Flat owners and families with hard floors and short carpets want the floor kept clean on days when nobody has time to sweep. They need a robot vacuum cleaner that works alone, passes under beds and sofas, takes up dust along skirting boards, and never drives down a stair. It goes back to its dock by itself. One person must be able to empty it, clear hair from it and carry it upstairs.

It works in dust, hair and grit. Its top rubs under furniture and must not scratch easily. A wiping tank with 0.3 kg of water, sold separately, may take the dust container's place. The dock already exists: it signals in infrared and has two sprung contacts that meet the underside near the front.

| Subject | Target or limit |
|---|---|
| Volume | 60,000 a year |
| Factory cost | at most €45 |
| Height | at most 80 mm |
| Rigid body, across | at most 350 mm |
| Mass, ready to run | at most 3.0 kg |
| Suction | 1,400 Pa |
| Rated power | 40 W |
| Battery voltage, as the service network stocks | 14.4 V |
| Running time | 2 h per charge |
| Charging time | at most 4 h |
| Dust held | at least 0.4 litre |
| Speed | at least 0.25 m/s |
| Cleaning reach past its own side | at least 10 mm |
| Rug edges and door strips crossed | 5 mm |
| Contact with furniture | sensed below 4 N |
| Dock contacts | 87 mm apart, 19 V, 0.9 A |
| Safety | IEC 60335-2-2 |

# The design

**1. Weight and balance on three points**

I budget 2.7 kg, or 26.5 N. Two driven wheels near the middle let the robot turn on the spot, and a caster carries the front. The centre of mass must therefore stay ahead of the axle. I put the battery in front and estimate the centre 14 mm ahead. With the caster's contact 109 mm ahead, the wheels carry 26.5 × 95/109 = 23 N. With 0.3 kg of water 93 mm behind the axle, (2.7 × 14 − 0.3 × 93)/3.0 leaves about 3 mm. That is little, so a tail that tips must land on a roller. The bin has a small one, 4 mm above the floor; the tank replaces the bin and needs its own.

**2. A round body, and no turret**

A round body can turn wherever it can stand; a square one catches its corners. The rear has a radius of 155 mm and the bumper 158 mm, which gives 316 mm overall. The height comes from the wheels: a 65 mm tyre, 1.5 mm of air, 2.5 mm of cover and 3 mm of glass make 72 mm.

A laser turret would find its way better, but the 80 mm limit leaves 8 mm for it and it needs about 20. It also strains the €45. The robot therefore wanders, and steers by touch and infrared. The price is a longer, less even clean; how much floor one charge covers is to be tested.

The top is toughened glass because a glossy plastic plate would scratch under furniture. It weighs 495 g, which the mass limit allows.

**3. Wheels that follow the floor**

Fixed wheels would lose their grip when the nose rides up on a rug. Each wheel hangs on an arm that swings 20°, which lets it drop 22 mm. A spring pulls with 12 N, 38 mm above the pivot, and the axle lies 63 mm behind it: 12 × 38/63 = 7 N at the tyre. Each wheel carries about 11.5 N, so in normal running the arm rests on a post of the top cover and the ride height stays fixed.

- **Need:** if carpet drag is 15% of the weight, it takes 4 N.
- **Supply:** 0.2 N·m on a 32.5 mm radius gives 6.2 N per wheel. Three gear stages give (46/11) × (48/12) × (38/12) = 53:1. At 85 rpm the robot runs at 0.29 m/s.
- **Bearings:** the 4 mm axle runs in two bronze bushes. The dished hub brings the inner one almost under the middle of the tyre, so the axle bends little.

**4. A roller with its motor alongside**

Suction alone leaves hair in carpet, so a roller 131 mm long, with three rows of bristles and three soft flaps, turns in the 145 mm mouth. A motor in line with the roller would take 38 mm of its length. It sits above and ahead instead and drives through a 60:12 toothed belt. At 1,400 rpm and 0.04 N·m the bristle tips push with 0.04/0.021 = 1.9 N. The motor's plate is glass-filled PA6, to bear its heat.

Free bristles would reach 1 mm below the floor. The head doesn't float, which saves parts but follows uneven floors less well. Two steel wires keep fringes and cords out.

**5. Dust straight back, air round to the side**

The bin lies directly behind the roller, so the throat is short and straight. A bin lifted out through the top would need a hatch in the glass. Air leaves through mesh, sponge and a pleated filter in the bin's lid, then passes through a flat funnel to the blower and out at the left side.

The blower is brushless, because it turns at 15,000 rpm all the time. The other motors are brushed, for cost.

**6. Two side brushes**

One brush would clean only one wall side. Each brush sits 101.5 mm from the centre line and sweeps 72 mm, so the tips reach 173.5 mm, 15.5 mm past the body. Two gear pairs of 56:10 give 31:1 and 170 rpm. The rated 0.035 N·m gives 0.5 N at the tips; their drag on carpet is to be tested.

**7. Four cells, knowingly**

Four cells give 14.4 V × 2.6 Ah = 37 Wh. Two hours at 40 W would take 80 Wh, or twelve cells. These add about 400 g and bring the robot to 3.1 kg, past the limit. Eight cells would make about 2.9 kg, which must be weighed, double the pack's cost and still fall short. Cost speaks for four, if the buyer accepts the short run.

**8. Edges and knocks**

Five infrared sensors look down: at the front, at both flanks and in each rear wing. The front one is 38 mm ahead of the caster's contact, which leaves 0.13 s at full speed. Without the rear pair the robot could back over a stair and fall on someone, so they are worth their cost. They use the same pieces as the others and sit in line with the tyres, 74 mm behind the axle, which leaves 0.25 s. By then the tail is past the edge and its roller finds no floor. Reversing must therefore stay short, and I won't release the robot until tests, also with a full tank, show that the wheels stop in time.

The bumper moves 3 mm and turns two sprung arms, whose flags leave their light barriers at half stroke. Vee slots centre it and turn a side knock into a rearward one.

**9. Making 60,000 a year**

- **Shells, bin, arms and gears** are injection moulded, except the brass pinions of the side brushes. Most walls get 0.6° of draft, and the gears' gates stay off their thrust faces. ABS serves for shells, tinted PC for the bin and windows, and acetal against PA6 for the plastic gears.
- **Tyres and roller flaps** are TPE, moulded onto their cores.
- **The roller core** is cut from extruded tube, since the tufting machine drills it anyway.
- **Axles and most pins** are cold headed, charging pads stamped, and gaskets die-cut.
- **Shared pieces:** one pin serves both bin hinges and the bin's roller, and one stub serves both the roller and its pulley.
- **Bought:** motors, blower, battery, belt, bearings, gear pins, switches, glass and screws.

**10. Leads that move**

One main board covers the front, with all sockets but the buttons' round the edge. Six-core leads run to the wheels and a 13-core lead to the bumper, all with slack where they cross a joint. The buttons' lead is 240 mm long, so the top can lie beside the robot while still plugged in. A 5 A slow fuse and the pack's own protection guard the supply.

**Assembly**

1. Build the wheel modules, brush gearboxes, belt drive, bin and top as units.
2. Fit pads, switch, speaker and cliff sensors to the chassis.
3. Screw in the brush drives and roller chamber.
4. Fit the wheel modules from below and hook on their springs.
5. Add blower, ducts, bumper and boards, and plug in the leads.
6. Fit the side panels and the top, with eight screws from below.
7. Add bumper strips, battery, caster, roller, guard and brushes. Slide in the bin.

**Service**

- Side brushes pull off, the guard unlatches and the bin slides out, all by hand.
- Two screws free the battery door.
- Changing a wheel means taking off the top, because its spring hooks onto the chassis.

**Check against the brief**

- **Height, body:** met, 72 of 80 mm and 316 of 350 mm.
- **Mass:** met by estimate without water, 2.7 of 3.0 kg, which one person can carry. A full tank takes up the whole margin, so the robot must be weighed before release, and the empty tank may weigh no more than the bin.
- **Suction:** 1,400 Pa is the blower's rating; at the mouth, to be tested. Missed while the blower is slowed.
- **Power:** missed with every drive at its rating, 3.5 A × 14.4 V = 50 W. The control must slow the blower to hold 40 W, which costs suction. With 10 W left it can't give 1,400 Pa, so before release I ask the buyer which of the two limits may give way; at 50 W the pack lasts only about 45 minutes.
- **Voltage:** met, 14.4 V.
- **Running time:** missed at full suction. At 40 W the pack lasts 56 minutes. Two hours allow 18.7 W, and the blower alone takes 20 W. At reduced suction, to be tested, though the other drives can take 30 W. Eight cells would run 75/40 = 1.9 h but need a larger pocket, with room still to be found between caster, wheels and blower, and charge for 5.2/0.83 = 6.3 h, so before release I ask the buyer: are 56 minutes enough, or is the longer run worth the cost and the wait?
- **Charging:** to be tested. 2.6/0.83 = 3.1 h plus the taper, about 3.5 h.
- **Dust:** 0.4 litre isn't shown. The bin has about 0.47 litre gross: 127 cm² × 5.1 cm, less 0.12 litre for the filter well and 0.06 for chamfer and latch. Only about 0.3 litre lies below the mesh. The inlet has no flap and starts 13 mm above the bin's floor, so how much goes in, and stays in when the bin is carried, is to be tested. If it falls short, the lid needs a flap or a shallower filter well.
- **Speed:** met, 0.29 m/s against 0.25.
- **Side reach:** met, 15.5 mm against 10.
- **5 mm edges:** to be tested. The brush hubs hang 2.4 mm above the floor and the guard's wires 3.6 mm, so both must ride up. To climb, each wheel needs 11.5 N × 17 mm = 0.2 N·m, its whole rating, and 0.25 with a full tank. The motors' 0.5 A limit is set at that rating; how far the gears let it rise must be worked out before release.
- **Contact force:** to be tested. The springs ask about 1.4 N at half stroke; friction adds to it.
- **Stairs:** to be tested. Three sensors guard forward driving and two guard reversing.
- **Dock:** contacts met, pads 87 mm apart, with a charger for 19 V. Finding the dock unaided is to be tested.
- **Scratching:** glass serves it, but the ABS rim lies level with it and rubs too; to be tested, and the rim set lower if it marks.
- **Safety standard:** to be tested.
- **Grit:** the wheel gearboxes close on flat faces, without a seal; their life is to be tested.
- **Cost:** not costed; parts and labour must be priced against the €45 before release. Wandering navigation, brushed motors, four cells and shared pieces serve it.

design.py (build123d, millimetres) builds the pieces and their assembly, and ends with product, the parts list, where each made piece names the folder of its shop programs. Its other words: bodies: what moves as one, the first standing still; joins: how the copies of a body hold; joints: a tree, each at 0 in the pose drawn; stops: copies that meet at the end of a range; couples: gears, screws, belts and cables; followers: pushed along until they touch; rolls: how it runs on the floor; springs: their two ends; cables: drawn only; order: each copy with the way it comes from, and how far; show: about six seconds of the product at work; along: threaded on before the wire is fixed; limbs: a latch, tab or flap that bends as part of its piece; carries: the load of its use; yearly: how many are made in a year; spec: the ratings, loads, sizes and flows of such a product; drives: what moves each axis; tools: tool points with their payload. Part 1 of 4:

FILE: design.py
"""Slim round robot vacuum cleaner: two sprung drive wheels, caster, two side brushes, main roller, blower, rear bin and bumper.

The robot stands on the floor and drives toward -y; its left side is +x.
"""

import functools
import math

from build123d import *


DRAFT = 0.6  # on the moulded walls
GAP = 0.2  # round doors and covers
VESTIGE = 0.5  # room for what is left of a gate, where a face runs, slides or seats

# Tapping screws: thread, pilot hole, clearance hole
SMALL, SMALL_PILOT, SMALL_CLEAR = 2.2, 1.7, 2.5
STRIP_SCREW, STRIP_PILOT, STRIP_CLEAR = 2, 1.6, 2.3
LARGE, LARGE_PILOT, LARGE_CLEAR = 2.9, 2.3, 3.3
BOSS_D = 4.8  # boss for a small screw
SINK_D = 4.8  # counterbore for its head

# Chassis
WALL = 2.5
UNDER = 10  # underside above the floor
FLOOR = UNDER + WALL
RIM = 26
BODY_R, TAIL_FLAT, TAIL_EDGE = 155, 127, 22  # rear body, start and top of its chamfer
NOSE = (0, -3)  # centre of the front half and the bumper
NOSE_R, NOSE_FLAT, NOSE_EDGE = 142.5, 135, 14.5
LEDGE_R, LEDGE = 148.5, 21  # the bumper strip hooks under this ledge
WING_ROOT, WING_SLANT = (132, -13), 27.5  # front edge of each rear wing
WING_SEAM, WING_TIP = 107, 117  # y where side panel and bin meet, and of the blunt tip
WELLS = [(53, -97), (86.5, -22), (141.7, 0), (112, 89.5)]  # screw wells, each side
WELL_D, WELL_SEAT = 7.2, 30
COVER_T = 3.2  # battery door and wheel covers
GATE, GATE_D, GATE_DEPTH = (1.5, -1), 9.5, 0.5  # spot face where the sprue was

# Top
HEIGHT = 72
DECK, GLASS_Z, GLASS_R, GLASS_ROOM = 66.5, 69, 145.1, 1.2
TAPE, TAPE_R, TAPE_T, TAPE_SEAT = (12, 100), 125, 1.1, 0.8
TOP_FRONT_R, SKIRT = 152.3, 61.5
PANEL_R, TONGUE_R = 152.4, 153.6  # inside of a side panel, outside of its tongues
PANEL_SCREW = (140, 30)
VENTS_Y, VENTS_Z = [56 + 4 * k for k in range(7)], (42, 58)
BUTTONS, BUTTON_D, BUTTON_FLANGE, BUTTON_TRAVEL = [(0, -108), (0, -86)], 14, 1.2, 0.3
BUTTON_BOARD, BUTTON_BOARD_Z, BUTTON_SCREWS = (0, -97), 61.2, [(-11, 0), (11, 0)]
THIN_BOARD = 1

# Battery
DOOR_X, DOOR_Y, DOOR_CORNER = (-63.5, 30), (-94.3, -12.7), (20, 12.3)
DOOR_SCREWS = [(-43.4, -87.2), (16.6, -87.2)]
DOOR_TABS, DOOR_TAB_W = (-42, 10), 10
PACK, PACK_AT = (71, 37, 37), (-16.8, -62.2)  # four 18650 cells
POCKET_X, POCKET_Y, POCKET_TOP = (-53.2, 26.5), (-81.6, -42.8), 50.7
PLUG_BAY, PLUG_BAY_TOP, BATTERY_SOCKET = (-50, -18, -46, -24.5), 29, (-34, -33)  # a finger-wide bay under the door
BATTERY_PLUG = (9.9, 4.4)

# Small things in the underside
PAD_AT, PAD, PAD_T, PAD_RECESS, PAD_RAMP_W = (43.5, -116), (22, 16.4), 0.4, (30, 24), 16
PAD_LEG_W, PAD_TAB, PAD_TAB_R = 6, 2.5, 0.3
HATCH_R, HATCH_ANGLE, HATCH, HATCH_TOP, HATCH_TAB, HATCH_TAB_D = 134, 30.5, (15.5, 10.5), 17, (0, 4.95), 5.4
HATCH_GATE = 2.3  # on the boss, inward of the middle
CLIFFS = [(0, 142.8), (71.4, 144.8), (-71.4, 144.8)]  # angle from the front, radius
REAR_CLIFF = (99, 75)  # in each wing, behind the tyre
CLIFF, CLIFF_Z, CLIFF_TOP, CLIFF_BOARD_Z, CLIFF_SCREW = (26, 8), 14.2, 27.5, 28.6, 17.5
CLIFF_PANE, CLIFF_FIN, CLIFF_EYE, CLIFF_TOE, CLIFF_LEAD_X = 1.2, 1.4, (6.5, 18), 22, 9  # the two axes cross 2 above the floor
DIODE_D, DIODE_LENGTH, DIODE_PITCH = 3, 5.3, 2.54  # T-1 package
ROCKER_AT, ROCKER_Z, ROCKER_CUT, BOOT = (-105.3, 46.8), 14, (19.2, 13), (24, 18.6)
SPEAKER_AT, SPEAKER_D, SPEAKER_Z = (118, 55.3), 20, 19

# Caster
CASTER_AT, CASTER_WELL_D, CASTER_ROOF = (0, -116), 48.6, 34
CASTER_D, CASTER_W, CASTER_TRAIL, CASTER_ANGLE = 24.5, 21.5, 8, -4
FORK_R, FORK_TOP = 18.5, 32.7
STEM_D, STEM_Z, STEM_GROOVE, GROOVE_DEPTH = 4, (26.7, 49.5), (45, 46.9), 0.35
SOCKET_D, SOCKET_CATCH = 8.6, 44.2

# Drive wheels. The arm's frame lies at the axle on the motor's seat: X from motor to axle, Z outboard
TRACK, AXLE_Y, TYRE_D, TYRE_W, TREAD_BLOCKS = 210, 1, 65, 19, 36
HUB_R, AXLE_D, AXLE_Z, KNURL_D, KNURL_TOP = 29, 4, (-18.3, 11.9), 3.8, -11.5
CASE_X, CASE_R, CASE_SEAM, CASE_W = 115.3, 16.2, 10.2, 14
ARM_TILT, ARM_PIVOT, ARM_SWING = 5.5, (-61.5, -19), 20
WHEEL_TRAIN = [(0.5, 11, 46), (0.5, 12, 48), (0.7, 12, 38)]  # module, pinion, wheel of each stage
LID_SCREWS, HORN = [(-12, -18), (6, 17.5), (-53.5, 19)], (-46, 20.5)  # the spring hooks round the horn, between case and lid
WHEEL_MOTOR = dict(d=24.4, length=30.8, boss=6.4, shaft=2, reach=6.5, holes=8.5, thread=2.5)
PIVOT_D, PIVOT_LUGS, PIVOT_LUG_T, BUSH_SEAT = 4, (79.5, 112.5), 4, 7.94
SPRING_X, SPRING_POST_Y, WHEEL_SPRING_D, WHEEL_SPRING_WIRE = 121.4, 37, 7, 0.8
DROP_SWITCH, DROP_TURN, DROP_PIN = (123.6, 24, 33), 4, 3.25  # centre, its turn, half pitch of its pins
DROP_SPARE, DROP_PRESS = 2.5, 11.5  # the lever's angle from the case to the cam, and from there to free
CAM_R, CAM_ARC, CAM_FALL, CAM_W = 80.5, (7, 23, 26.5), 3.8, 4.5  # about the pivot: start, end of the dwell and of the ramp
TYRE_WALL_X, BELT_FIN_X, BELT_FIN_TOP = (91.5, 93.9), (-92.9, -90.9), 40  # inboard wall of a tyre's well, and the fin below the belt cover
WHEEL_COVER_X, WHEEL_COVER_Y, WHEEL_COVER_R, WHEEL_COVER_TOP = 64.5, (-71, -26.9), 139.5, 16.4
WHEEL_COVER_SCREWS = [(73, -65, 12), (118.5, -63, 12), (89.6, -30.5, 12), (133.2, -36.2, 13.8)]  # x, y, seat
ARM_STOP_Y, ARM_STOP_Z = (-44, -39.8), 13.7

# Side brushes. The gearbox's frame lies on the brush axis: X from motor to brush
BRUSH_AT, BRUSH_R, BRUSH_ANGLES = (101.5, -87), 72, (10, 47)
BRUSH_HUB_D, BRUSH_ARM_R, BRUSH_Z, BRUSH_TOP = 22.5, 18.5, 5.2, 12
TUFT_ROOT, TUFT_W, TUFT_T = 12.5, 5, 2
TUFT_SLANT, TUFT_LANDING = 12, 60  # free, the tips would reach 7 below the floor; they lie on it from this radius
BRUSH_WELL_D, BRUSH_STEP_D, BRUSH_RING_D = 27, 30.5, 34.6
RIDGE_R, RIDGE_ROUND, RIDGE_Z, RIDGE_ARC = 23.7, 7.3, 14.5, (70, 198)  # crescent that the tufts pass under
SIDE_TRAIN = [(0.4, 10, 56), (0.4, 10, 56)]
SIDE_CASE_R, SIDE_CASE_Z, SIDE_LID_Z, SIDE_LID_T = 13.8, 17, 28, 1.8
SIDE_SCREWS = [(-13, 16.8), (-13, -16.8), (-45.5, 0)]
SIDE_MOTOR = dict(d=32, length=19.5, boss=6.2, shaft=2, reach=7, holes=8.5, thread=2)
SIDE_SHAFT_D, SIDE_SQUARE, SIDE_PIN_D = 6, 4.2, 1.5
BEAD, BEAD_Z = 0.1, 10.2  # the hub clicks into the shaft's neck
SIDE_PINION_Z, SIDE_PINION_BORE = (22.8, 26.8), 25.4 * 5 / 64

# Main roller and guard
ROLLER_Y, ROLLER_Z, ROLLER_R, ROLLER_HALF, CORE_D = 29, 20, 21, 65.3, 20  # free, the bristles reach 1 below the floor
FLAP_R, FLAP_SLIT, CORE_BORE, TUFT_DEPTH, TUFT_KNEE, ROLLER_FLOAT = 20.3, 2.6, 7, 4.5, 17.3, 0.2
ROWS, ROW_ANGLE, ROW_TWIST, ROW_TUFTS, TUFT_D = 3, 222, 80, 26, 2.5
PEG, SOCKET_SQUARE, CAP_SQUARE, CAP_X, PLUG_FLANGE = 5.15, 5.3, 11, (68.5, 75), 2.7
GUARD_X, GUARD_Y, GUARD_Z, GUARD_PLATE = (-80.3, 82.8), (7.6, 64.5), (4.5, 14.3), 9
MOUTH_X, MOUTH_Y = (-74, 70.5), (11.5, 46)
WIRES_X, WIRE_D, WIRE_BEND = (-25.8, 22.7), 1.2, 1.8
WIRE_PATH = [(9.6, 10), (9.6, 4.2), (38.6, 4.2), (44, 9.6), (51.3, 9.6)]  # y, z
WIRE_HOOK = [(11.9, 11.6), (9.6, 11.6)]  # bent over inside the guard
CLAMP_SCREWS_X, CLAMP_SCREW_Y, CLAMP_SEAT = (-64.3, -24.1, 20.6, 60.8), 57.3, 7.8
LATCHES_X, LATCH_W, LATCH_NOTCH_W = (-44.3, 40.8), 14, 26.6
GUARD_TABS, GUARD_TAB_W = (-50, 50), 12
SILL_Y, SILL_Z, CATCH_W = (63.2, 65), (12, 10.8, 22.7), 7  # foot, catch and top of the sill behind the guard
CHAMBER_X, CHAMBER_R, CHAMBER_EAR, CHAMBER_NOTCH = (-80.5, 82.8), 21.6, 23, 11.8
CHAMBER_WALL = 1.7
CHAMBER_SCREWS = [(-25, 1.5), (74, 1.5), (88, 49), (-86.5, 57)]
THROAT_X, THROAT_Z, MOUTH_FACE, BULKHEAD = 55, (25, 38), 63.3, 55

# Belt drive. Its frame lies on the roller's axis at the chamber's end: X toward the motor, Z outboard
BELT_PITCH, BELT_TEETH, BELT_W, BELT_Z, PULLEYS = 1.5, 93, 5, 3.5, (60, 12)
BELT_SPAN, BELT_ANGLE, BULGE_R, BULGE_X = 41.14, 136.8, 17, -92.5
BELT_SCREWS = [(28, 47), (47, 39), (-1.5, 25.5)]  # y, z
BELT_PLATE_T, BELT_COVER_Z, PULLEY_MOUTH = 1.8, 11.8, -9.6
ROLLER_MOTOR = dict(d=27.7, length=37.8, boss=10, shaft=2.3, reach=9.4, holes=8, thread=2.5)

# Blower and ducts. The blower's frame has X along the outlet
BLOWER_AT, BLOWER_HEADING, BLOWER_Z, EYE_D = (28, -5.5), 21, (44, 56), 26
BLOWER_EARS, BLOWER_EAR_R, MOUNT_Z = (172, 222, 355), 43, (44, 49.5)
SPOUT_Y, SPOUT_END, SPOUT = 27, 38, (20, 9.6)
EXHAUST_X, EXHAUST_SCREW = (33, 121), (108, 43.5)
DUCT_Z, DUCT_X, DUCT_SCREWS = (57.2, 58.4, 66.1), 46, [(-52, 55), (52, 55)]
GASKET_T = 3

# Bin
BAY_FRONT, BAY_X, BAY_TAPER = 65, 90.5, 4.8
BIN_FRONT, BIN_RIM, BIN_TOP, BIN_WALL, BIN_FLAT = 73, 61.6, 65.7, 2.4, 130
LID_ROOF, JOINT_T, JOINT_GAP, JOINT_W, LAND = 63.6, 2, 1.4, 4.4, 1  # foam in the lid's joint, free and squeezed; the lands that press on foam
RAIL_X, RAIL_END, RAIL_Z, RAIL_PLAY = 85.5, 102, (12.3, 14.5), 0.1
HINGE_X, HINGE_Y, HINGE_Z, HINGE_W, KNUCKLE_W = 60, 69, 11.5, 18, 11.4
BIN_PIN_SEAT, BIN_PIN_PLAY = 1.986, 2.2
LID_FACE, LID_WALL, LID_SWING, BIN_OVERTRAVEL = 65.5, (69.6, 72.1), 195, 0.8
LID_CATCH_X, LID_CATCH_Z, LID_CATCH_R, LID_PAD_Z = (28, 44), (33.5, 45.8), 152.55, (37, 40.5)
SEAL_X, SEAL_Z = 87.7, (15, 18)
FILTER_X, FILTER_Y, WELL_MOUTH, SPONGE_T = 50, (72.3, 115.7), 37.9, 4
FILTER_Z = (39.7, 41.3, 45.4, 55.9, 57.2)  # undersides of mesh frame, sponge, HEPA filter and its gasket, and the ledge
OUTLET_X, OUTLET_Z = 44, (58.4, 63.2)
BIN_ROLLER_Y, BIN_ROLLER_Z, BIN_ROLLER_D, BIN_ROLLER_W = 130.3, 9, 9.5, 10.5
RELEASE_X, RELEASE_Y, RELEASE_HOOK, RELEASE_ROOF, RELEASE_TRAVEL = 16, 136.8, 142.2, 24, 3
GUIDE_X, GUIDE_Y, GUIDE_TOP, GUIDE_PLAY = 18.5, (142, 146), 59.2, 0.15
RELEASE_SCREW, RELEASE_SPRING_Y, RELEASE_SPRING_Z, RELEASE_SPRING_D, RELEASE_SPRING_WIRE = (28.3, 137.5), 144, (19.5, 46), 8, 0.6

# Bumper
BUMPER_R, BUMPER_IN, BUMPER_Z, BUMPER_TRAVEL, BUMPER_END = 158, 155.3, (20.5, 70), 3, (158, -7)
STRIP_R, STRIP_Z, STRIP_SEAT, STRIP_SCREW_R, STRIP_ANGLES = 146.5, 14, 15.8, 154.3, (8, 33.5, 56.5, 78.3)
TAB_AT, TAB_Z, BUMPER_STOPS, BUMPER_SWAY = (69, -125), (26.1, 28.3), (18, 21), 1.8
SHADE_R, SHADE_ARC, SHADE_Z = 150, 5.8, (30.2, 31.6)
WINDOW_X, WINDOW_Z = 135, (50, 59)
SENSOR_R, SENSOR_ARC, SENSOR_Z, SENSOR_POSTS, SENSOR_POST_R, SENSOR_PLUG = (139, 153), 62, 47, (16, 58.5), 149.3, 43
WALL_EYES, EYE_PITCH = (-52, -32, -9, 9, 32, 52), 8.4
DOCK_EYES, DOCK_PAIR_R = (-22, 22), 143.5  # two open receivers, and a pair that looks straight ahead
SHROUD_R, SHROUD_Z, SHROUD_T = (141, 153.9), 58, 1.5
FEELER_AT, FEELER_NOSE, FEELER_Z, FEELER_FLAG = (36, -132), (32, -7.4), (38, 41), (-1.1, 20)
FEELER_SPRING, FEELER_SPRING_D, FEELER_SPRING_WIRE = (18, -1.5, 12.5), 5.5, 0.4  # x, and y of both ends, from the pivot

# Main board
BOARD_Z, BOARD_T, BOARD_X, BOARD_Y = 55, 1.6, 66, (-139.8, -48)
BOARD_SCREWS, BOARD_NOTCH = [(23, -133.5), (59.3, -53)], (17, -128)
SOCKETS = {  # mouth and the way it faces
    "left wheel": (66, -66, 0), "left drop": (66, -78.5, 0), "left cliff": (66, -88.5, 0), "left rear cliff": (66, -98.5, 0), "left brush": (66, -108.5, 0),
    "right wheel": (-66, -66, 180), "right drop": (-66, -78.5, 180), "right cliff": (-66, -88.5, 180), "right rear cliff": (-66, -98.5, 180), "right brush": (-66, -108.5, 180),
    "battery": (0, -48, 90), "switch": (20, -48, 90), "roller": (-35, -48, 90), "blower": (-20, -48, 90), "speaker": (47, -48, 90),
    "front cliff": (-8, -128, 270), "charge": (8, -128, 270), "bumper": (47, -129.6, 301), "buttons": (-32, -80, 0),
}


# Sketches and features that the pieces share

def polar(radius, angle, centre=(0, 0)):
    return centre[0] + radius * math.cos(math.radians(angle)), centre[1] + radius * math.sin(math.radians(angle))


def on_nose(radius, angle):
    """A point of the front half, at an angle from straight ahead toward +x."""
    return polar(radius, angle - 90, NOSE)


def nose_place(radius, angle):
    """The frame there, with -Y pointing outward."""
    return Pos(*on_nose(radius, angle)) * Rot(0, 0, angle)


def pairs(points):
    return [(side * p[0], *p[1:]) for p in points for side in (1, -1)]


def outline(*corners, r=0):
    """A polygon; a corner is (x, y) or (x, y, radius)."""
    face = Face(Wire.make_polygon([(c[0], c[1], 0) for c in corners]))
    for c in corners:
        if radius := c[2] if len(c) > 2 else r:
            face = face.fillet_2d(radius, [face.vertices().sort_by_distance((c[0], c[1], 0))[0]])
    return face if face.normal_at().Z > 0 else -face


def symmetric(*corners):
    """A polygon from its half at +x."""
    return outline(*corners, *[(-c[0], *c[1:]) for c in corners[::-1]])


def rect(x0, x1, y0, y1, r=0):
    return outline((x0, y0), (x1, y0), (x1, y1), (x0, y1), r=r)


def plate(w, h, r=0, at=(0, 0)):
    return rect(at[0] - w / 2, at[0] + w / 2, at[1] - h / 2, at[1] + h / 2, r)


def disc(d, at=(0, 0)):
    return Face(Wire.make_circle(d / 2, Plane((at[0], at[1], 0))))


def link(a, b, da, db=None):
    """Two circles and their tangents."""
    ra, rb = da / 2, (db or da) / 2
    way = math.degrees(math.atan2(b[1] - a[1], b[0] - a[0]))
    spread = math.degrees(math.acos((ra - rb) / math.dist(a, b)))
    p, q, s, t = polar(ra, way + spread, a), polar(ra, way - spread, a), polar(rb, way - spread, b), polar(rb, way + spread, b)
    return Face(Wire([Edge.make_three_point_arc(p, polar(ra, way + 180, a), q), Edge.make_line(q, s), Edge.make_three_point_arc(s, polar(rb, way, b), t), Edge.make_line(t, p)]))


def bar(a, b, w):
    way = math.degrees(math.atan2(b[1] - a[1], b[0] - a[0]))
    return outline(polar(w / 2, way + 90, a), polar(w / 2, way - 90, a), polar(w / 2, way - 90, b), polar(w / 2, way + 90, b))


def sector(inner, outer, start, end, centre=(0, 0)):
    arc = lambda r: Edge.make_three_point_arc(*(polar(r, a, centre) for a in (start, (start + end) / 2, end)))
    side = lambda a: Edge.make_line(polar(inner, a, centre), polar(outer, a, centre))
    face = Face(Wire([arc(outer), side(end), arc(inner), side(start)]))
    return face if face.normal_at().Z > 0 else -face


def merged(first, *others):
    return first.fuse(*others).clean().face()


def grown(face, by):
    face = Face(face.outer_wire().offset_2d(by)) if by else face
    return face if face.normal_at().Z > 0 else -face


def prism(face, z0, z1, draft=DRAFT):
    """Extrudes a sketch from z0 to z1; it narrows toward z1 by the draft."""
    solid = Solid.extrude(face.moved(Pos(0, 0, z0)), (0, 0, z1 - z0))
    if not draft:
        return solid
    sides = [f for f in solid.faces() if abs(f.normal_at().Z) < 0.01]
    return solid.draft(sides, Plane((0, 0, z0), z_dir=(0, 0, z1 - z0)), draft)


def slab(face, z0, z1):
    return prism(face, z0, z1, 0)


def along_x(face, x0, x1, draft=0):
    """Extrudes a sketch drawn in (y, z)."""
    return prism(face, x0, x1, draft).moved(Plane.YZ.location)


def along_y(face, y0, y1, draft=0):
    """Extrudes a sketch drawn in (x, z)."""
    return prism(face, -y0, -y1, draft).moved(Plane.XZ.location)


def block(x0, x1, y0, y1, z0, z1):
    return slab(rect(x0, x1, y0, y1), z0, z1)


def rod(d, z0, z1, at=(0, 0)):
    return slab(disc(d, at), z0, z1)


def post(d, root, tip, at=(0, 0), draft=DRAFT):
    """A drafted boss, d across at its tip."""
    return prism(disc(d, at), tip, root, -draft)


def ribbed_bore(d, mouth, floor, at=(0, 0)):
    """A drafted bore whose six straight ribs grip a bush or bearing."""
    lead_in = mouth + math.copysign(1.1, floor - mouth)
    ribs = [slab(sector(d / 2, d, 60 * k - 8, 60 * k + 8, at), lead_in, floor) for k in range(6)]
    return prism(disc(d + 0.6, at), mouth, floor, 1).cut(*ribs)


def turned(*points, at=(0, 0), start=0, arc=360):
    """Revolves a section drawn in (radius, z), as corners or as a sketch."""
    section = points[0] if isinstance(points[0], Face) else outline(*points)
    return Solid.revolve(section.moved(Plane.XZ.location), arc, Axis.Z).moved(Pos(at[0], at[1]) * Rot(0, 0, start))


def clipped(shape, by):
    return Part((shape & by).solids())


def both(*solids):
    """Features at +x, and their mirror images."""
    return [s for solid in solids for s in (solid, solid.mirror(Plane.YZ))]


def around(count, solid, start=0):
    return [solid.moved(Rot(0, 0, start + 360 * k / count)) for k in range(count)]


def join(*solids):
    add(list(solids))


def cut(*solids):
    add(list(solids), mode=Mode.SUBTRACT)


def keep(solid):
    add(solid, mode=Mode.INTERSECT)


PROFILE_SHIFT, BACKLASH, PRESSURE = 0.3, 0.12, 20  # in modules, and degrees


def teeth(module, count, pinion):
    """An involute gear. A pinion has a tooth at +X, a wheel has a gap at -X."""
    shift, angle = PROFILE_SHIFT if pinion else -PROFILE_SHIFT, math.radians(PRESSURE)
    pitch = module * count / 2
    base, tip, root = pitch * math.cos(angle), pitch + module * (1 + shift), pitch - module * (1.25 - shift)
    involute = lambda a: math.tan(a) - a
    half = lambda r: math.degrees((math.pi / 2 + 2 * shift * math.tan(angle) - BACKLASH) / count + involute(angle) - involute(math.acos(min(base / r, 1))))
    foot, step, edges = max(base, root), 360 / count, []
    for k in range(count):
        middle = k * step + (0 if pinion else 180 + step / 2)
        for side in (-1, 1):
            edges.append(Edge.make_three_point_arc(*(polar(r, middle + side * half(r)) for r in (foot, (foot + tip) / 2, tip))))
            if root < base:
                edges.append(Edge.make_line(polar(root, middle + side * half(foot)), polar(foot, middle + side * half(foot))))
        edges.append(Edge.make_line(polar(tip, middle - half(tip)), polar(tip, middle + half(tip))))
        edges.append(Edge.make_line(polar(root, middle + half(foot)), polar(root, middle + step - half(foot))))
    return Face(Wire(edges))


def shafts(train):
    """X of the motor and of each gear, with the output at 0."""
    spans = [m * (pinion + wheel) / 2 for m, pinion, wheel in train]
    return [-sum(spans[k:]) for k in range(len(spans) + 1)]


# Frames of the modules; side is 1 for the left and -1 for the right

WHEEL_SHAFTS, SIDE_SHAFTS = shafts(WHEEL_TRAIN), shafts(SIDE_TRAIN)
TYRE_Z = TRACK / 2 - CASE_X  # the tyre's middle in the arm's frame
PIVOT_ENDS = (PIVOT_LUGS[1] - PIVOT_LUG_T / 2 - 0.3 - CASE_X, PIVOT_LUGS[0] + PIVOT_LUG_T / 2 + 0.3 - CASE_X)


def arm_frame(side):
    return Plane((side * CASE_X, AXLE_Y, TYRE_D / 2), x_dir=(0, *polar(1, -ARM_TILT)), z_dir=(side, 0, 0)).location


def arm_point(side, x, y, z=0):
    return (arm_frame(side) * Pos(x, side * y, z)).position


def side_frame(side):
    return Pos(side * BRUSH_AT[0], BRUSH_AT[1]) * Rot(0, 0, 90 - 90 * side)


CASTER_FRAME = Pos(*CASTER_AT) * Rot(0, 0, CASTER_ANGLE)
ROLLER_FRAME = Plane.YZ.shift_origin((0, ROLLER_Y, ROLLER_Z)).location
BELT_FRAME = Plane((CHAMBER_X[0], ROLLER_Y, ROLLER_Z), x_dir=(0, *polar(1, BELT_ANGLE)), z_dir=(-1, 0, 0)).location
BLOWER_FRAME = Pos(*BLOWER_AT) * Rot(0, 0, BLOWER_HEADING)
PIVOT_Y, PIVOT_Z = arm_point(1, *ARM_PIVOT).Y, arm_point(1, *ARM_PIVOT).Z
SPRING_Z = arm_point(1, *HORN).Z
BLOWER_POSTS = [polar(BLOWER_EAR_R, angle, BLOWER_AT) for angle in BLOWER_EARS]
EXHAUST_POST = tuple((BLOWER_FRAME * Pos(*EXHAUST_SCREW)).position)[:2]
SPOUT_Z = sum(BLOWER_Z) / 2
SIDE_POSTS = [(BRUSH_AT[0] + x, BRUSH_AT[1] + y) for x, y in SIDE_SCREWS]
DROP_PEG, DROP_SCREW = [polar(k * DROP_PIN, DROP_TURN, DROP_SWITCH) for k in (-1, 1)]
HATCH_SCREW = on_nose(HATCH_R - 4, HATCH_ANGLE)
FEELER_SEAT = (FEELER_AT[0] + FEELER_SPRING[0], FEELER_AT[1] + FEELER_SPRING[2])


# Chassis, covers and top

def nose_body(inset, top):
    return turned((0, UNDER + inset), (NOSE_FLAT - 0.27 * inset, UNDER + inset), (NOSE_R - inset, NOSE_EDGE + 0.57 * inset), (NOSE_R - inset + 0.1, LEDGE + inset),
                  (LEDGE_R - inset, LEDGE + inset), (LEDGE_R - inset + 0.015 * (top - LEDGE), top), (0, top), at=NOSE, start=90)


def tail_body(inset, top):
    edge = TAIL_EDGE + 0.66 * inset
    return turned((0, UNDER + inset), (TAIL_FLAT - 0.2 * inset, UNDER + inset), (BODY_R - 0.06 - inset, edge), (BODY_R - 0.06 - inset + 0.015 * (top - edge), top), (0, top), start=270)


def wing_line(shift, y, root=WING_ROOT):
    """All from the wings' slanted front edges, shifted rearward, to y."""
    start = (root[0], root[1] + shift / math.cos(math.radians(WING_SLANT)))
    end = polar(50, WING_SLANT, start)
    return symmetric(polar(-30, WING_SLANT, start), end, (end[0], y))


def ridge(inset):
    """The crescent behind the left side brush, with round ends."""
    below = rect(-50, 50, 0, UNDER + inset + 1)
    section = (disc(2 * (RIDGE_ROUND - inset), (0, RIDGE_Z)) & below).face()
    half = (section & rect(0, 50, 0, 50)).face()
    first, last = RIDGE_ARC
    return turned(section.moved(Pos(RIDGE_R, 0)), at=BRUSH_AT, start=first, arc=last - first).fuse(
        turned(half, at=polar(RIDGE_R, first, BRUSH_AT), start=first + 180, arc=180), turned(half, at=polar(RIDGE_R, last, BRUSH_AT), start=last, arc=180))


@functools.cache
def hull(inset, top=RIM):
    """The chassis as one solid, or its room when set in by the wall."""
    nose, tail = nose_body(inset, top), tail_body(inset, top)
    with BuildPart() as body:
        add(clipped(nose, prism(wing_line(0.6 - inset, -200), top + 1, 0)))
        add(clipped(tail, prism(wing_line(inset, 200), top + 1, 0)))
        if inset:
            add(clipped(clipped(nose, block(-200, 200, -40, 20, 0, 100)), tail))
        join(*both(prism(disc(BRUSH_RING_D - 2 * inset, BRUSH_AT), UNDER + 2 + inset, top, -DRAFT)))
    return body.part


def door_outline():
    (x0, x1), (y0, y1) = DOOR_X, DOOR_Y
    return outline((x0, y0 + DOOR_CORNER[1], 5), (x0 + DOOR_CORNER[0], y0, 5), (x1, y0, 4), (x1, y1, 4), (x0, y1, 4))


def hatch_outline():
    return merged(plate(*HATCH, 1), disc(HATCH_TAB_D, HATCH_TAB))


def wheel_opening():
    """Where the left tyre and its gear case come through the floor."""
    return outline((93, -34, 2), (110, -34), (110, -39.5, 2), (130.4, -39.5, 2), (130.4, 18.9, 2), (115.6, 18.9), (115.6, 35.5, 2), (93, 35.5, 3))


def wheel_cover_outline(more=0):
    (front, rear), x = WHEEL_COVER_Y, WHEEL_COVER_X - more
    shape = outline((x, front - more, 8), (116, front - more, 10), (150, -52 - more), (150, rear + more), (x, rear + more, 12.5)) & disc(2 * (WHEEL_COVER_R + more), NOSE)
    return merged(shape.face(), disc(5.6 + 2 * more, WHEEL_COVER_SCREWS[3]))


def bay_x(y):
    return BAY_X + (y - BAY_FRONT) * math.tan(math.radians(BAY_TAPER))


def rear_opening():
    """For the guard and the bin."""
    tip = WING_TIP + 0.2
    return merged(rect(GUARD_X[0] - GAP, GUARD_X[1] + GAP, GUARD_Y[0] - GAP, BAY_FRONT + 1), symmetric((BAY_X, BAY_FRONT), (bay_x(tip), tip), (110, tip + 5), (110, 160)))


def bin_rail():
    """Its tip is bevelled to find the bin's groove."""
    low, high = RAIL_Z
    side = outline((BAY_FRONT - 2, low), (RAIL_END - 2.5, low), (RAIL_END, low + 0.4), (RAIL_END, high - 0.7), (RAIL_END - 2.5, high), (BAY_FRONT - 2, high))
    return clipped(along_x(side, 0, 200), slab(outline((RAIL_X, BAY_FRONT - 1), (BAY_X + 1, BAY_FRONT - 1), (bay_x(RAIL_END) + 1, RAIL_END), (RAIL_X, RAIL_END, 3)), 0, RIM))


def pad_ramp():
    """It leads the dock's contact up on to the left pad."""
    (x, y), edge = PAD_AT, PAD_AT[1] - PAD[1] / 2 - 0.5
    return along_x(outline((y - PAD_RECESS[1] / 2 + 0.2, UNDER + 0.7), (edge - 0.6, UNDER - PAD_T), (edge, UNDER - PAD_T), (edge, UNDER + 0.7)), x - PAD_RAMP_W / 2, x + PAD_RAMP_W / 2)


def door_windows():
    """The door's tabs hook over the floor here."""
    return [slab(plate(DOOR_TAB_W + 1, 12, at=(x, DOOR_Y[1] - 3)), FLOOR, RIM) for x in DOOR_TABS]


def pockets(share):
    """The recesses of the underside (share 0), or the hoods that they raise inside (share 1)."""
    recesses = [  # outline, roof, side wall, roof thickness
        (grown(door_outline(), GAP), UNDER + COVER_T, 2.2, WALL),
        (rect(*POCKET_X, *POCKET_Y, 2), POCKET_TOP, 1.8, 1.8),
        (rect(*PLUG_BAY, 2), PLUG_BAY_TOP, 1.8, 1.8),
        (disc(CASTER_WELL_D, CASTER_AT), CASTER_ROOF, 2.2, WALL),
        (plate(BOOT[0] + 1.4, BOOT[1] + 1, 2, ROCKER_AT), ROCKER_Z, 1.4, 2),
        *[(disc(WELL_D + 0.2, at), WELL_SEAT, 1.6, WALL) for at in pairs(WELLS)],
        *[(disc(BRUSH_WELL_D, at), UNDER + 4, WALL, WALL) for at in pairs([BRUSH_AT])],
        *[(grown(hatch_outline(), GAP).moved(nose_place(HATCH_R, a)), HATCH_TOP, 1.8, 2) for a in (HATCH_ANGLE, -HATCH_ANGLE)]]
    return [prism(grown(face, share * side), UNDER - 1, roof + share * top) for face, roof, side, top in recesses]


def bulge(inset):
    """The trough under the large pulley."""
    radius = BULGE_R - inset
    drum = turned((0, BULGE_X + inset), (radius, BULGE_X + inset + 0.3), (radius, GUARD_X[0] + 1), (0, GUARD_X[0] + 1), start=90).moved(ROLLER_FRAME)
    return clipped(drum, block(-100, 0, 0, 60, 0, UNDER + 1 + 2 * inset))


def belt_room():
    """The belt cover with room round it, in (y, z)."""
    return belt_outline(-0.5).moved(Pos(ROLLER_Y, ROLLER_Z) * Rot(0, 0, BELT_ANGLE))


def arrow(at, angle, size=2.6):
    return outline(*[polar(size, angle + 120 * k, at) for k in range(3)])


def cliff_places():
    return [nose_place(radius, angle) for angle, radius in CLIFFS]


def rear_cliff_places():
    """They lie along the walls of the bin's bay."""
    return [Pos(side * REAR_CLIFF[0], REAR_CLIFF[1]) * Rot(0, 0, 90 - side * BAY_TAPER) for side in (1, -1)]


def all_cliff_places():
    return [*cliff_places(), *rear_cliff_places()]


def chassis_bosses():
    """Place, top and diameter of each screw boss that stands on the floor."""
    return [*[(at, BOARD_Z, BOSS_D) for at in pairs(BOARD_SCREWS)], *[(at, SIDE_LID_Z - SIDE_LID_T, BOSS_D) for at in pairs(SIDE_POSTS[1:])],
            *[(at, CHAMBER_EAR, BOSS_D) for at in CHAMBER_SCREWS], *[(at, RIM, BOSS_D) for at in pairs([PANEL_SCREW])],
            *[(at, UNDER + 11, BOSS_D) for at in DOOR_SCREWS], *[(at, DROP_SWITCH[2] - 2.9, BOSS_D) for at in pairs([DROP_SCREW])], (EXHAUST_POST, SPOUT_Z - 1, BOSS_D)]


def chassis_pivots():
    """Place, shoulder and top of each post on which something turns, slides or hooks under a flange screw."""
    return [*[(at, FEELER_Z[0] - 0.1, FEELER_Z[1] + 0.2) for at in pairs([FEELER_AT])], *[(at, TAB_Z[0] - 0.1, TAB_Z[1] + 0.2) for at in pairs([TAB_AT])],
            *[(at, *MOUNT_Z) for at in BLOWER_POSTS], *[(at, SPRING_Z - 1, SPRING_Z + 1.2) for at in pairs([(SPRING_X, SPRING_POST_Y)])]]


def make_chassis():
    inside = hull(1, HEIGHT)
    with BuildPart() as chassis:
        add(hull(0))
        join(*both(ridge(0)), bulge(0))
        cut(hull(WALL, RIM + 1))
        cut(*both(clipped(ridge(WALL), block(0, 200, -200, 0, UNDER + 1.1, RIM))), bulge(1.6))
        # Hoods, bosses and ribs stand on the floor and end in its skin
        standing = pockets(1)
        standing += [post(d, UNDER, top, at) for at, top, d in chassis_bosses()]
        standing += [post(BOSS_D, UNDER, top, at) for at, _, top in chassis_pivots()]
        standing += [prism(plate(*size, at=at), shoulder, UNDER, -DRAFT) for at, shoulder, _ in chassis_pivots() for size in ((7, 1.1), (1.1, 7))]
        standing += [prism(plate(CLIFF[0] + 3.3, CLIFF[1] + 3.3, 2), UNDER, CLIFF_TOP).moved(place) for place in all_cliff_places()]
        standing += [solid.moved(place) for place in rear_cliff_places()
                     for solid in (post(BOSS_D, UNDER, CLIFF_TOP, (CLIFF_SCREW, 0)), prism(rect(CLIFF[0] / 2 + 0.8, CLIFF_SCREW, -1, 1), UNDER, CLIFF_TOP - 0.5))]
        standing += [prism(bar(BOARD_SCREWS[1], (1 - POCKET_X[0], BOARD_SCREWS[1][1]), 3), UNDER, POCKET_TOP).mirror(Plane.YZ)]
        standing += [prism(rect(*BELT_FIN_X, -14, 20), UNDER, BELT_FIN_TOP).cut(along_x(belt_room(), -100, 0)), prism(rect(*BELT_FIN_X, 0, 38), UNDER, FLOOR + 0.5)]  # close the right tyre's well below the belt cover
        standing += [prism(disc(SPEAKER_D + 2, SPEAKER_AT), SPEAKER_Z, UNDER, -DRAFT).cut(prism(disc(SPEAKER_D - 3, SPEAKER_AT), SPEAKER_Z, UNDER))]
        collar = grown(wheel_cover_outline(GAP), 1.8).cut(wheel_cover_outline(GAP), rect(91, 150, -40, 0)).faces().sort_by(SortBy.AREA)[-1]
        standing += both(
            prism(outline((GUARD_X[1] + 0.5, BAY_FRONT - 2.6), (bay_x(BAY_FRONT) + 2.4, BAY_FRONT - 2.6), (bay_x(WING_TIP) + 2.6, WING_TIP), (bay_x(WING_TIP), WING_TIP), (BAY_X, BAY_FRONT), (GUARD_X[1] + 0.5, BAY_FRONT)), UNDER, DECK - 0.2, 0.52),
            prism(collar, UNDER, WHEEL_COVER_TOP + 0.9),
            prism(rect(131.7, 134.2, -24, 24), UNDER, DECK - 6.2),  # wheel well
            prism(rect(REAR_CLIFF[0] + 5.6, 124, 79.3, 81.7), UNDER, 42),  # stiffens the wing, from the rear sensor's hood outward
            prism(rect(116, 132.5, DROP_SWITCH[1] - 1.5, DROP_SWITCH[1] + 1.5), UNDER, DROP_SWITCH[2] - 2.9),  # seat of the drop switch
            prism(rect(SPRING_X - 1, SPRING_X + 1, DROP_SWITCH[1] + 6.4, SPRING_POST_Y + 7), UNDER, SPRING_Z - 6),  # gusset of the spring post
            prism(rect(SPRING_X - 0.9, SPRING_X + 0.9, DROP_SWITCH[1], SPRING_POST_Y), UNDER, DROP_SWITCH[2] - 5),
            prism(bar(BOARD_SCREWS[0], (20, -131.2), 3.6), UNDER, CASTER_ROOF + 2),  # ties a boss to the caster's hood
            prism(outline(*[(FEELER_SEAT[0] + x, FEELER_SEAT[1] + y) for x, y in ((-5, -4), (-2.9, -4), (-2.9, -0.3), (2.9, -0.3), (2.9, -4), (5, -4), (5, 2), (-5, 2))]), UNDER, FEELER_Z[1] + 2),
            prism(plate(7, 4, at=(FEELER_SEAT[0], FEELER_SEAT[1] - 1.5)), UNDER, sum(FEELER_Z) / 2 - FEELER_SPRING_D / 2 - 0.1),
            prism(rect(26, 80, -0.9, 0.9).moved(Pos(0, -19)), UNDER, FLOOR + 6))
        join(*[clipped(solid, inside) for solid in standing])
        join(*[rod(1.9, DROP_SWITCH[2] - 4, DROP_SWITCH[2] + 1, at) for at in pairs([DROP_PEG])],
             *both(*[prism(bar(on_nose(LEDGE_R - 1, a), on_nose(BUMPER_IN - BUMPER_TRAVEL * math.cos(math.radians(a)), a), 2), RIM, LEDGE) for a in BUMPER_STOPS]),  # take the bumper's knocks
             *both(prism(sector(LEDGE_R - 2.3, LEDGE_R - 0.1, -3, 0.3, NOSE), RIM - 0.5, DECK - 0.2, 0.52)),  # close the gaps behind the bumper's ends
             post(SOCKET_D + 4, CASTER_ROOF + 1, SOCKET_CATCH - 0.15, CASTER_AT),
             *[prism(plate(2, 6, at=(x, -58)), POCKET_TOP + 1, BOARD_Z) for x in (-28, 8)],  # bear the main board
             *[prism(plate(CLIFF[0] + 3, CLIFF[1] + 3, 2), CLIFF_TOP, CLIFF_Z).moved(place).cut(hull(1.3, HEIGHT)) for place in cliff_places()],
             *[post(BOSS_D, LEDGE + 0.5, CLIFF_TOP, (CLIFF_SCREW, 0)).moved(place) for place in cliff_places()])
        # Recesses and openings
        cut(*pockets(0))
        cut(*both(slab(wheel_cover_outline(GAP), 0, WHEEL_COVER_TOP + 0.2), slab(wheel_opening(), 0, CASTER_ROOF)),
            slab(rear_opening(), 0, RIM + 1), *door_windows(),
            *both(slab(sector(PANEL_R - 1, TONGUE_R + 0.15, -1.5, 45), RIM - 2, RIM + 1), slab(plate(1.4, 2.4).moved(Pos(math.sqrt(BODY_R ** 2 - WING_SEAM ** 2), WING_SEAM) * Rot(0, 0, -46)), UNDER, RIM + 1)),
            slab(plate(*ROCKER_CUT, at=ROCKER_AT), UNDER, RIM), rod(SOCKET_D, CASTER_ROOF - 1, BOARD_Z, CASTER_AT),
            *[rod(SIDE_SHAFT_D + 4.4, UNDER, SIDE_CASE_Z, at) for at in pairs([BRUSH_AT])],
            *[rod(1.8, 0, SPEAKER_Z, at) for at in [SPEAKER_AT] + [polar(4.4, 270 + 72 * k, SPEAKER_AT) for k in range(5)]],
            slab(plate(BATTERY_PLUG[0] + 2.6, BATTERY_PLUG[1] + 2.6, at=BATTERY_SOCKET), PLUG_BAY_TOP - 1, BOARD_Z),
            *[slab(plate(*PAD_RECESS, 7, at).cut(plate(PAD[0] - 0.6, PAD[1] - 3, 1, at)).face(), 0, UNDER + 0.6) for at in pairs([PAD_AT])],
            *[slab(plate(PAD_LEG_W + 0.2, 1.1, at=(x, y + k * (PAD[1] - PAD_T) / 2)), 0, FLOOR + 1) for x, y in pairs([PAD_AT]) for k in (1, -1)],
            *both(slab(sector(BRUSH_WELL_D / 2 - 1, BRUSH_STEP_D / 2, -95, 15, BRUSH_AT), 0, UNDER + 2.9)),
            rod(GATE_D, 0, UNDER + GATE_DEPTH, GATE), clipped(slab(arrow((-86.5, ROLLER_Y + 2), 0), 0, UNDER), bulge(0).cut(bulge(0.3))))
        join(*both(pad_ramp()))
        # What reaches over the openings
        bracket_roots = [(73, -72.5), (116.6, -72.6), (87.5, -25.4), (137.6, -37.3)]
        join(*both(*[post(BOSS_D, seat + 1.2, seat + 8, (x, y)) for x, y, seat in WHEEL_COVER_SCREWS],
                   *[slab(bar((x, y), root, 3), seat + 1.2, WHEEL_COVER_TOP + 0.9) for root, (x, y, seat) in zip(bracket_roots, WHEEL_COVER_SCREWS)],
                   post(BOSS_D, UNDER + COVER_T, SIDE_LID_Z - SIDE_LID_T, SIDE_POSTS[0]),
                   bin_rail()),
             prism(rect(GUARD_X[0] - 4, GUARD_X[1] + 2, *SILL_Y), SILL_Z[0], SILL_Z[2]),
             *[block(x - LATCH_W / 2, x + LATCH_W / 2, *SILL_Y, SILL_Z[1] - 1.8, SILL_Z[0]) for x in LATCHES_X])  # the guard's latches catch on these straps
        join(*[prism(rect(PACK_AT[0] + PACK[0] / 2 + 0.6, POCKET_X[1] + 1, y - 0.8, y + 0.8), POCKET_TOP + 0.5, UNDER + 8) for y in (-77, -50)])  # hold the battery
        cut(*[prism(plate(CATCH_W + 2, 6, at=(x, SILL_Y[0])), SILL_Z[1], RIM, -DRAFT) for x in LATCHES_X],
            *[prism(plate(CLIFF[0] + 0.3, CLIFF[1] + 0.3, 0.6), CLIFF_TOP + 0.1, UNDER - 1).moved(place) for place in all_cliff_places()],
            prism(grown(cliff_outline(), 0.15), CLIFF_TOP, CASTER_ROOF + 4, -DRAFT).moved(cliff_places()[0]))
        # Screw holes
        cut(*[rod(SMALL_PILOT, top - 7.8, top + 1, at) for at, top, _ in chassis_bosses() if at not in DOOR_SCREWS + pairs([PANEL_SCREW, DROP_SCREW])],
            *[rod(SMALL_PILOT, RIM - 6.5, RIM + 1, at) for at in pairs([PANEL_SCREW])], *[rod(STRIP_PILOT, DROP_SWITCH[2] - 10.3, HEIGHT, at) for at in pairs([DROP_SCREW])],
            *[rod(SMALL_PILOT, top - 7.5, top + 1, at) for at, _, top in chassis_pivots()],
            *[rod(SMALL_PILOT, UNDER, UNDER + 12, at) for at in DOOR_SCREWS],
            *[rod(SMALL_PILOT, UNDER, seat + 9, (x, y)) for x, y, seat in pairs(WHEEL_COVER_SCREWS)],
            *[rod(SMALL_PILOT, SIDE_LID_Z - SIDE_LID_T - 7.8, SIDE_LID_Z, at) for at in pairs(SIDE_POSTS[:1])],
            *[rod(SMALL_PILOT, CLIFF_TOP - 5, CLIFF_TOP + 1, (CLIFF_SCREW, 0)).moved(place) for place in all_cliff_places()],
            *[rod(SMALL_CLEAR, UNDER, HATCH_TOP + 3, at) for at in pairs([HATCH_SCREW])],
            *[rod(LARGE_CLEAR, WELL_SEAT - 1, WELL_SEAT + 4, at) for at in pairs(WELLS)])
        cut(*[rod(1.8, HATCH_TOP - 1, HATCH_TOP + VESTIGE, at) for at in pairs([on_nose(HATCH_R - HATCH_GATE, HATCH_ANGLE)])])  # clear the hatches' gates
    return chassis.part


def make_battery_door():
    top = UNDER + COVER_T
    with BuildPart() as door:
        add(prism(door_outline(), top, UNDER))
        join(*[along_x(outline((DOOR_Y[1] - 4, top - 1), (DOOR_Y[1] - 0.1, top - 1), (DOOR_Y[1] - 0.1, FLOOR + 0.1), (DOOR_Y[1] + 2.4, FLOOR + 0.1), (DOOR_Y[1] + 2.4, top + 0.6), (DOOR_Y[1] - 4, top + 1.4)),
                       x - DOOR_TAB_W / 2, x + DOOR_TAB_W / 2) for x in DOOR_TABS])
        cut(slab(rect(-60, 27, -70.5, -16, 2), 0, UNDER + 0.7))  # seat of the rating label
        cut(*[rod(SINK_D + 1, 0, UNDER + 2, at) for at in DOOR_SCREWS], *[rod(SMALL_CLEAR, 0, RIM, at) for at in DOOR_SCREWS])
        (left, y), (right, _) = DOOR_SCREWS
        middle = (left + right) / 2
        cut(*[slab(mark, 0, UNDER + 0.6) for mark in (arrow((left + 8.5, y), 180), arrow((right - 8, y), 0), merged(plate(11.5, 7.6, at=(middle, y)), plate(2, 3.4, at=(middle + 6, y))))])
        join(*[slab(plate(1.8, 5, at=(middle + k * 3.1, y)), UNDER, UNDER + 1) for k in (-1, 0, 1)])
    return door.part


def wheel_cover_seats():
    """Flats under the outer brackets of the chassis."""
    return [slab(link((x, y), (x - 2, y - reach), BOSS_D + 2), level + 1.2, RIM) for (x, y, level), reach in zip(WHEEL_COVER_SCREWS[1::2], (10, 0))]

def make_wheel_cover_left():
    with BuildPart() as cover:
        add(nose_body(0, LEDGE + 5))
        add(ridge(0))
        cut(nose_body(COVER_T, RIM + 5), ridge(COVER_T - 0.4).cut(slab(plate(PIVOT_LUG_T, 12, at=(PIVOT_LUGS[1], PIVOT_Y)), 0, FLOOR)))
        add(clipped(rod(SINK_D + 2.4, 0, RIM, WHEEL_COVER_SCREWS[3][:2]), nose_body(1, LEDGE + 5)).cut(block(0, 200, -200, 0, WHEEL_COVER_SCREWS[3][2] + 1.2, HEIGHT)))
        keep(slab(wheel_cover_outline().cut(wheel_opening()).face(), 0, WHEEL_COVER_TOP))
        cut(*wheel_cover_seats())
        lug = outline((PIVOT_Y - 6, FLOOR), (PIVOT_Y + 6, FLOOR), (PIVOT_Y + 4.2, PIVOT_Z + 4.4, 4), (PIVOT_Y - 4.2, PIVOT_Z + 4.4, 4))
        join(*[clipped(along_x(lug, x - 3, x + 3), prism(plate(PIVOT_LUG_T, 20, at=(x, PIVOT_Y)), FLOOR, RIM)) for x in PIVOT_LUGS])
        add(slab(rect(CASE_X - 0.5, CASE_X + 3, *ARM_STOP_Y), FLOOR, ARM_STOP_Z))  # the dropped arm lands here
        cut(along_x(disc(PIVOT_D - 0.06, (PIVOT_Y, PIVOT_Z)), PIVOT_LUGS[0] - 3, PIVOT_LUGS[1] + 3))
        cut(*[rod(SINK_D, 0, seat, (x, y)) for x, y, seat in WHEEL_COVER_SCREWS], *[rod(SMALL_CLEAR, 0, RIM, (x, y)) for x, y, _ in WHEEL_COVER_SCREWS])
        x, y, seat = WHEEL_COVER_SCREWS[3]
        cut(block(x - 4, x, y - 1.7, y + 1.7, 0, seat), block(x, x + 4, y - SINK_D / 2, y + SINK_D / 2, 0, seat))  # the outer counterbore is open at both sides
        cut(slab(disc(6.5, (127.5, -54.5)).cut(arrow((127.5, -54.5), 90, 2.3)).face(), 0, UNDER + 1.7))  # prising recess
    return cover.part


def make_wheel_cover_right():
    return mirror(make_wheel_cover_left(), Plane.YZ)


def make_hatch():
    screw = (0, 4)
    with BuildPart() as hatch:
        add(prism(hatch_outline(), UNDER + 4.2, UNDER))
        keep(nose_body(0, RIM).moved(nose_place(HATCH_R, 0).inverse()))
        add(slab(sector(HATCH_TAB_D / 2 - 1.2, HATCH_TAB_D / 2 - 0.1, 0, 180, HATCH_TAB), UNDER - 0.7, UNDER + 0.5))  # raised rim of the tab
        add(post(BOSS_D, UNDER + 4, HATCH_TOP, screw))
        cut(rod(SMALL_PILOT, UNDER + 1.6, RIM, screw))
    return hatch.part


def top_outline(inset=0):
    front = disc(2 * (TOP_FRONT_R - inset), NOSE) & rect(-200, 200, -200, 10)
    rear = disc(2 * (BODY_R - inset)) & rect(-200, 200, -2.5 + inset, 200)
    return merged(front.face(), rear.face())


def wheel_well():
    """Walls round the left tyre keep its grit from the electronics; they step up over the motor and the rocker."""
    back, face = TYRE_WALL_X
    plan = outline((back, -32.6), (114.6, -32.6), (114.6, -30.2), (face, -30.2), (face, 34.2), (96.9, 35.5), (114.6, 35.5), (114.6, 38.1), (97.5, 38.1), (back, 35.5))
    side = outline((-40, HEIGHT), (-40, 46), (-26.4, 46), (-26, FLOOR + 0.5), (32.9, FLOOR + 0.5), (33, ROCKER_Z + 2.5), (40, ROCKER_Z + 2.5), (40, HEIGHT))
    return clipped(prism(plan, DECK, FLOOR), along_x(side, 90, 120))


def belt_notch():
    """In the right well, the belt cover takes the place of the wall."""
    motor = polar(BELT_SPAN, BELT_ANGLE, (ROLLER_Y, ROLLER_Z))
    d = 2 * (motor[0] - belt_room().bounding_box().min.X)
    side = merged(belt_room(), link(motor, (motor[0], 0), d, d + 1.6), outline((0, 0), (ROLLER_Y + BULGE_R, 0), (ROLLER_Y + BULGE_R, ROLLER_Z), motor))
    return clipped(along_x(side, -100, 0), prism(outline((-88, -20), (-88, 50), (-93.2, 50), (-93.2, 34.6), (-95.4, 34.6), (-95.4, -20)), 0, DECK))


def bin_lead_in():
    """A ramp leads the bin's hooks under the rim."""
    return along_x(outline((GLASS_R + 1, DECK), (BODY_R + 0.5, GLASS_Z), (BODY_R + 0.5, DECK - 1), (GLASS_R + 1, DECK - 1)), -9, 9)


def make_top_cover():
    stop = arm_point(1, 0, CASE_R).Z
    with BuildPart() as top:
        add(prism(top_outline(), DECK, HEIGHT, 3))
        chamfer(top.faces().sort_by(Axis.Z)[-1].edges().filter_by(GeomType.CIRCLE), 1.2)
        cut(slab(top_outline(2.4).cut(disc(2 * (GLASS_R + GLASS_ROOM + 1.9)), rect(-11, 11, 0, 200)).face(), DECK - 1, GLASS_Z + 0.4),
            bin_lead_in(),
            slab(disc(2 * (GLASS_R + GLASS_ROOM)), GLASS_Z, HEIGHT + 1),
            *around(4, slab(plate(TAPE[0] + 1, TAPE[1] + 1, at=(TAPE_R, 0)), GLASS_Z - TAPE_SEAT, HEIGHT)),
            *both(slab(sector(PANEL_R - 0.2, TONGUE_R + 0.15, 0, 45), DECK - 1, DECK + 2.2)))
        add(prism(sector(TOP_FRONT_R - 2.2, TOP_FRONT_R - 0.1, 186, 354, NOSE), DECK + 0.5, SKIRT))  # closes the gap behind the bumper
        join(*[post(6.2, DECK + 1, WELL_SEAT + WALL, at) for at in pairs(WELLS)],
             *[post(BOSS_D, DECK + 1, BUTTON_BOARD_Z + THIN_BOARD, (BUTTON_BOARD[0] + x, BUTTON_BOARD[1] + y)) for x, y in BUTTON_SCREWS],
             *both(prism(rect(CASE_X + CASE_SEAM + 0.6, CASE_X + CASE_W - 0.6, AXLE_Y - 3.5, AXLE_Y + 2), DECK + 1, stop + 0.25),  # the loaded arm bears on this post, braced four ways
                   *[prism(face, DECK + 1, stop + rise) for face, rise in ((rect(125.1, 131.3, AXLE_Y - 1.7, AXLE_Y + 0.3), 1.5), (rect(126.4, 128.4, AXLE_Y - 11, AXLE_Y + 10), 5))],
                   prism(rect(132, 134, -20, 40), DECK + 1, DECK - 6), prism(rect(72, 74, -30, 58), DECK + 1, DECK - 2.8),
                   wheel_well(),
                   prism(rect(THROAT_X + 4, GUARD_X[1], BAY_FRONT - 2.6, BAY_FRONT - 0.1), DECK, SILL_Z[2] + 0.3),  # front wall of the bin's bay
                   prism(rect(DUCT_X + 4.5, THROAT_X + 5, BAY_FRONT - 2.4, BAY_FRONT - 0.3), DECK, BULKHEAD + 0.3)),
             prism(sector(136, 138, 192, 348, NOSE), DECK, DECK - 4))
        cut(*[prism(disc(4.2, at), HEIGHT, WELL_SEAT + 13) for at in pairs(WELLS)], *[rod(LARGE_PILOT, WELL_SEAT, WELL_SEAT + 11, at) for at in pairs(WELLS)],
            *[rod(SMALL_PILOT, BUTTON_BOARD_Z, HEIGHT, (BUTTON_BOARD[0] + x, BUTTON_BOARD[1] + y)) for x, y in BUTTON_SCREWS],
            *[rod(BUTTON_D + 2.8, DECK - 1, HEIGHT, at) for at in BUTTONS],
            belt_notch(), block(-9, 9, RELEASE_Y - 0.7, RELEASE_HOOK + 0.1, DECK - 1, HEIGHT))  # catch for the bin
    return top.part


def make_top_glass():
    with BuildPart() as glass:
        add(turned((0, GLASS_Z), (GLASS_R, GLASS_Z), (GLASS_R, HEIGHT - 0.5), (GLASS_R - 0.5, HEIGHT), (0, HEIGHT)))
        cut(*[rod(BUTTON_D + 0.5, DECK, HEIGHT + 1, at) for at in BUTTONS])
    return glass.part


def make_glass_tape():
    with BuildPart() as tape:
        add(slab(plate(*TAPE), 0, TAPE_T))
    return tape.part


def make_button():
    r, rim = BUTTON_D / 2, BUTTON_D / 2 + BUTTON_FLANGE
    with BuildPart() as button:
        add(turned((0, DECK), (1.3, DECK), (1.4, HEIGHT - 1.8), (r - 1.4, HEIGHT - 1.8), (r - 1.3, GLASS_Z - 1.4), (rim, GLASS_Z - 1.4), (rim, GLASS_Z - 0.35), (r, GLASS_Z - 0.35), (r - 0.05, HEIGHT, 0.6), (0, HEIGHT)))
        cut(block(rim - VESTIGE, rim + 1, -r, r, DECK, HEIGHT))  # flat for the gate
    return button.part


def side_panel(vents):
    x, y = PANEL_SCREW
    with BuildPart() as panel:
        add(turned((PANEL_R, RIM - 1.8), (TONGUE_R, RIM - 1.8), (TONGUE_R, RIM + 0.1), (BODY_R, RIM + 0.1), (BODY_R, DECK - 0.1), (TONGUE_R, DECK - 0.1), (TONGUE_R, DECK + 2), (PANEL_R, DECK + 2), arc=50))
        keep(block(100, 200, 0.6, WING_SEAM - 0.7, 0, 100))
        add(clipped(along_x(rect(y - 4, y + 4, RIM - 0.14, RIM + 2.34), x + 13, x - 3, DRAFT), rod(2 * TONGUE_R - 0.4, 0, 100)))
        cut(slab(link((x - 6, y), (x, y), SMALL_CLEAR), 0, HEIGHT))
        if vents:
            cut(*[along_x(plate(2, VENTS_Z[1] - VENTS_Z[0], 0.9, (at, sum(VENTS_Z) / 2)), 120, 160) for at in VENTS_Y])
    return panel.part


def make_side_panel_left():
    return side_panel(True)


def make_side_panel_right():
    return mirror(side_panel(False), Plane.YZ)


def pad_with_legs(top, tab):
    """Two legs pass through the floor; their tabs are bent over behind it."""
    h, t, r, half = PAD[1], PAD_T, PAD_T, PAD_LEG_W / 2
    end = [(h / 2, top - t, PAD_TAB_R), (h / 2 + tab, top - t), (h / 2 + tab, top), (h / 2 - t, top, PAD_TAB_R + t)] if tab else [(h / 2, top), (h / 2 - t, top)]
    with BuildPart() as pad:
        add(along_x(symmetric((h / 2, UNDER - t, r + t), *end, (h / 2 - t, UNDER, r)), -half, half))
        add(slab(pad_face(), UNDER - t, UNDER))
    return pad.part


def make_charging_pad():
    return pad_with_legs(FLOOR + PAD_T, PAD_TAB)


def pad_face():
    (w, h), half = PAD, PAD_LEG_W / 2
    return plate(w, h, 1.8).cut(*[rect(-half - 0.8, half + 0.8, k * (h / 2 - 2 * PAD_T - 0.5), k * h) for k in (1, -1)]).face().fuse(plate(PAD_LEG_W, h - 4 * PAD_T)).clean().face()


def make_cliff_window():
    (w, h), top = CLIFF, CLIFF_BOARD_Z
    with BuildPart() as window:
        add(prism(plate(w, h, 0.6), CLIFF_TOP, CLIFF_Z))
        add(slab(cliff_outline(), CLIFF_TOP, top))
        cut(prism(plate(w - 2.2, h - 2.2), top, CLIFF_Z + CLIFF_PANE), slab(plate(CLIFF_FIN + 0.1, h - 2.55), 0, CLIFF_TOP))  # the holder's fin parts the two panes
        cut(block(-0.4, 0.4, -h, h, 0, CLIFF_Z + 0.3), rod(SMALL_CLEAR, 0, HEIGHT, (CLIFF_SCREW, 0)))
    return window.part


def on_eye(s):
    """The point (x, z) on the axis of a cliff sensor's diode, s behind its tip."""
    return polar(s, 90 - CLIFF_TOE, CLIFF_EYE)


def cliff_channel():
    return along_y(bar(on_eye(-6), on_eye(9), DIODE_D + 0.02), -DIODE_D / 2 - 0.02, CLIFF[1] / 2, -DRAFT)
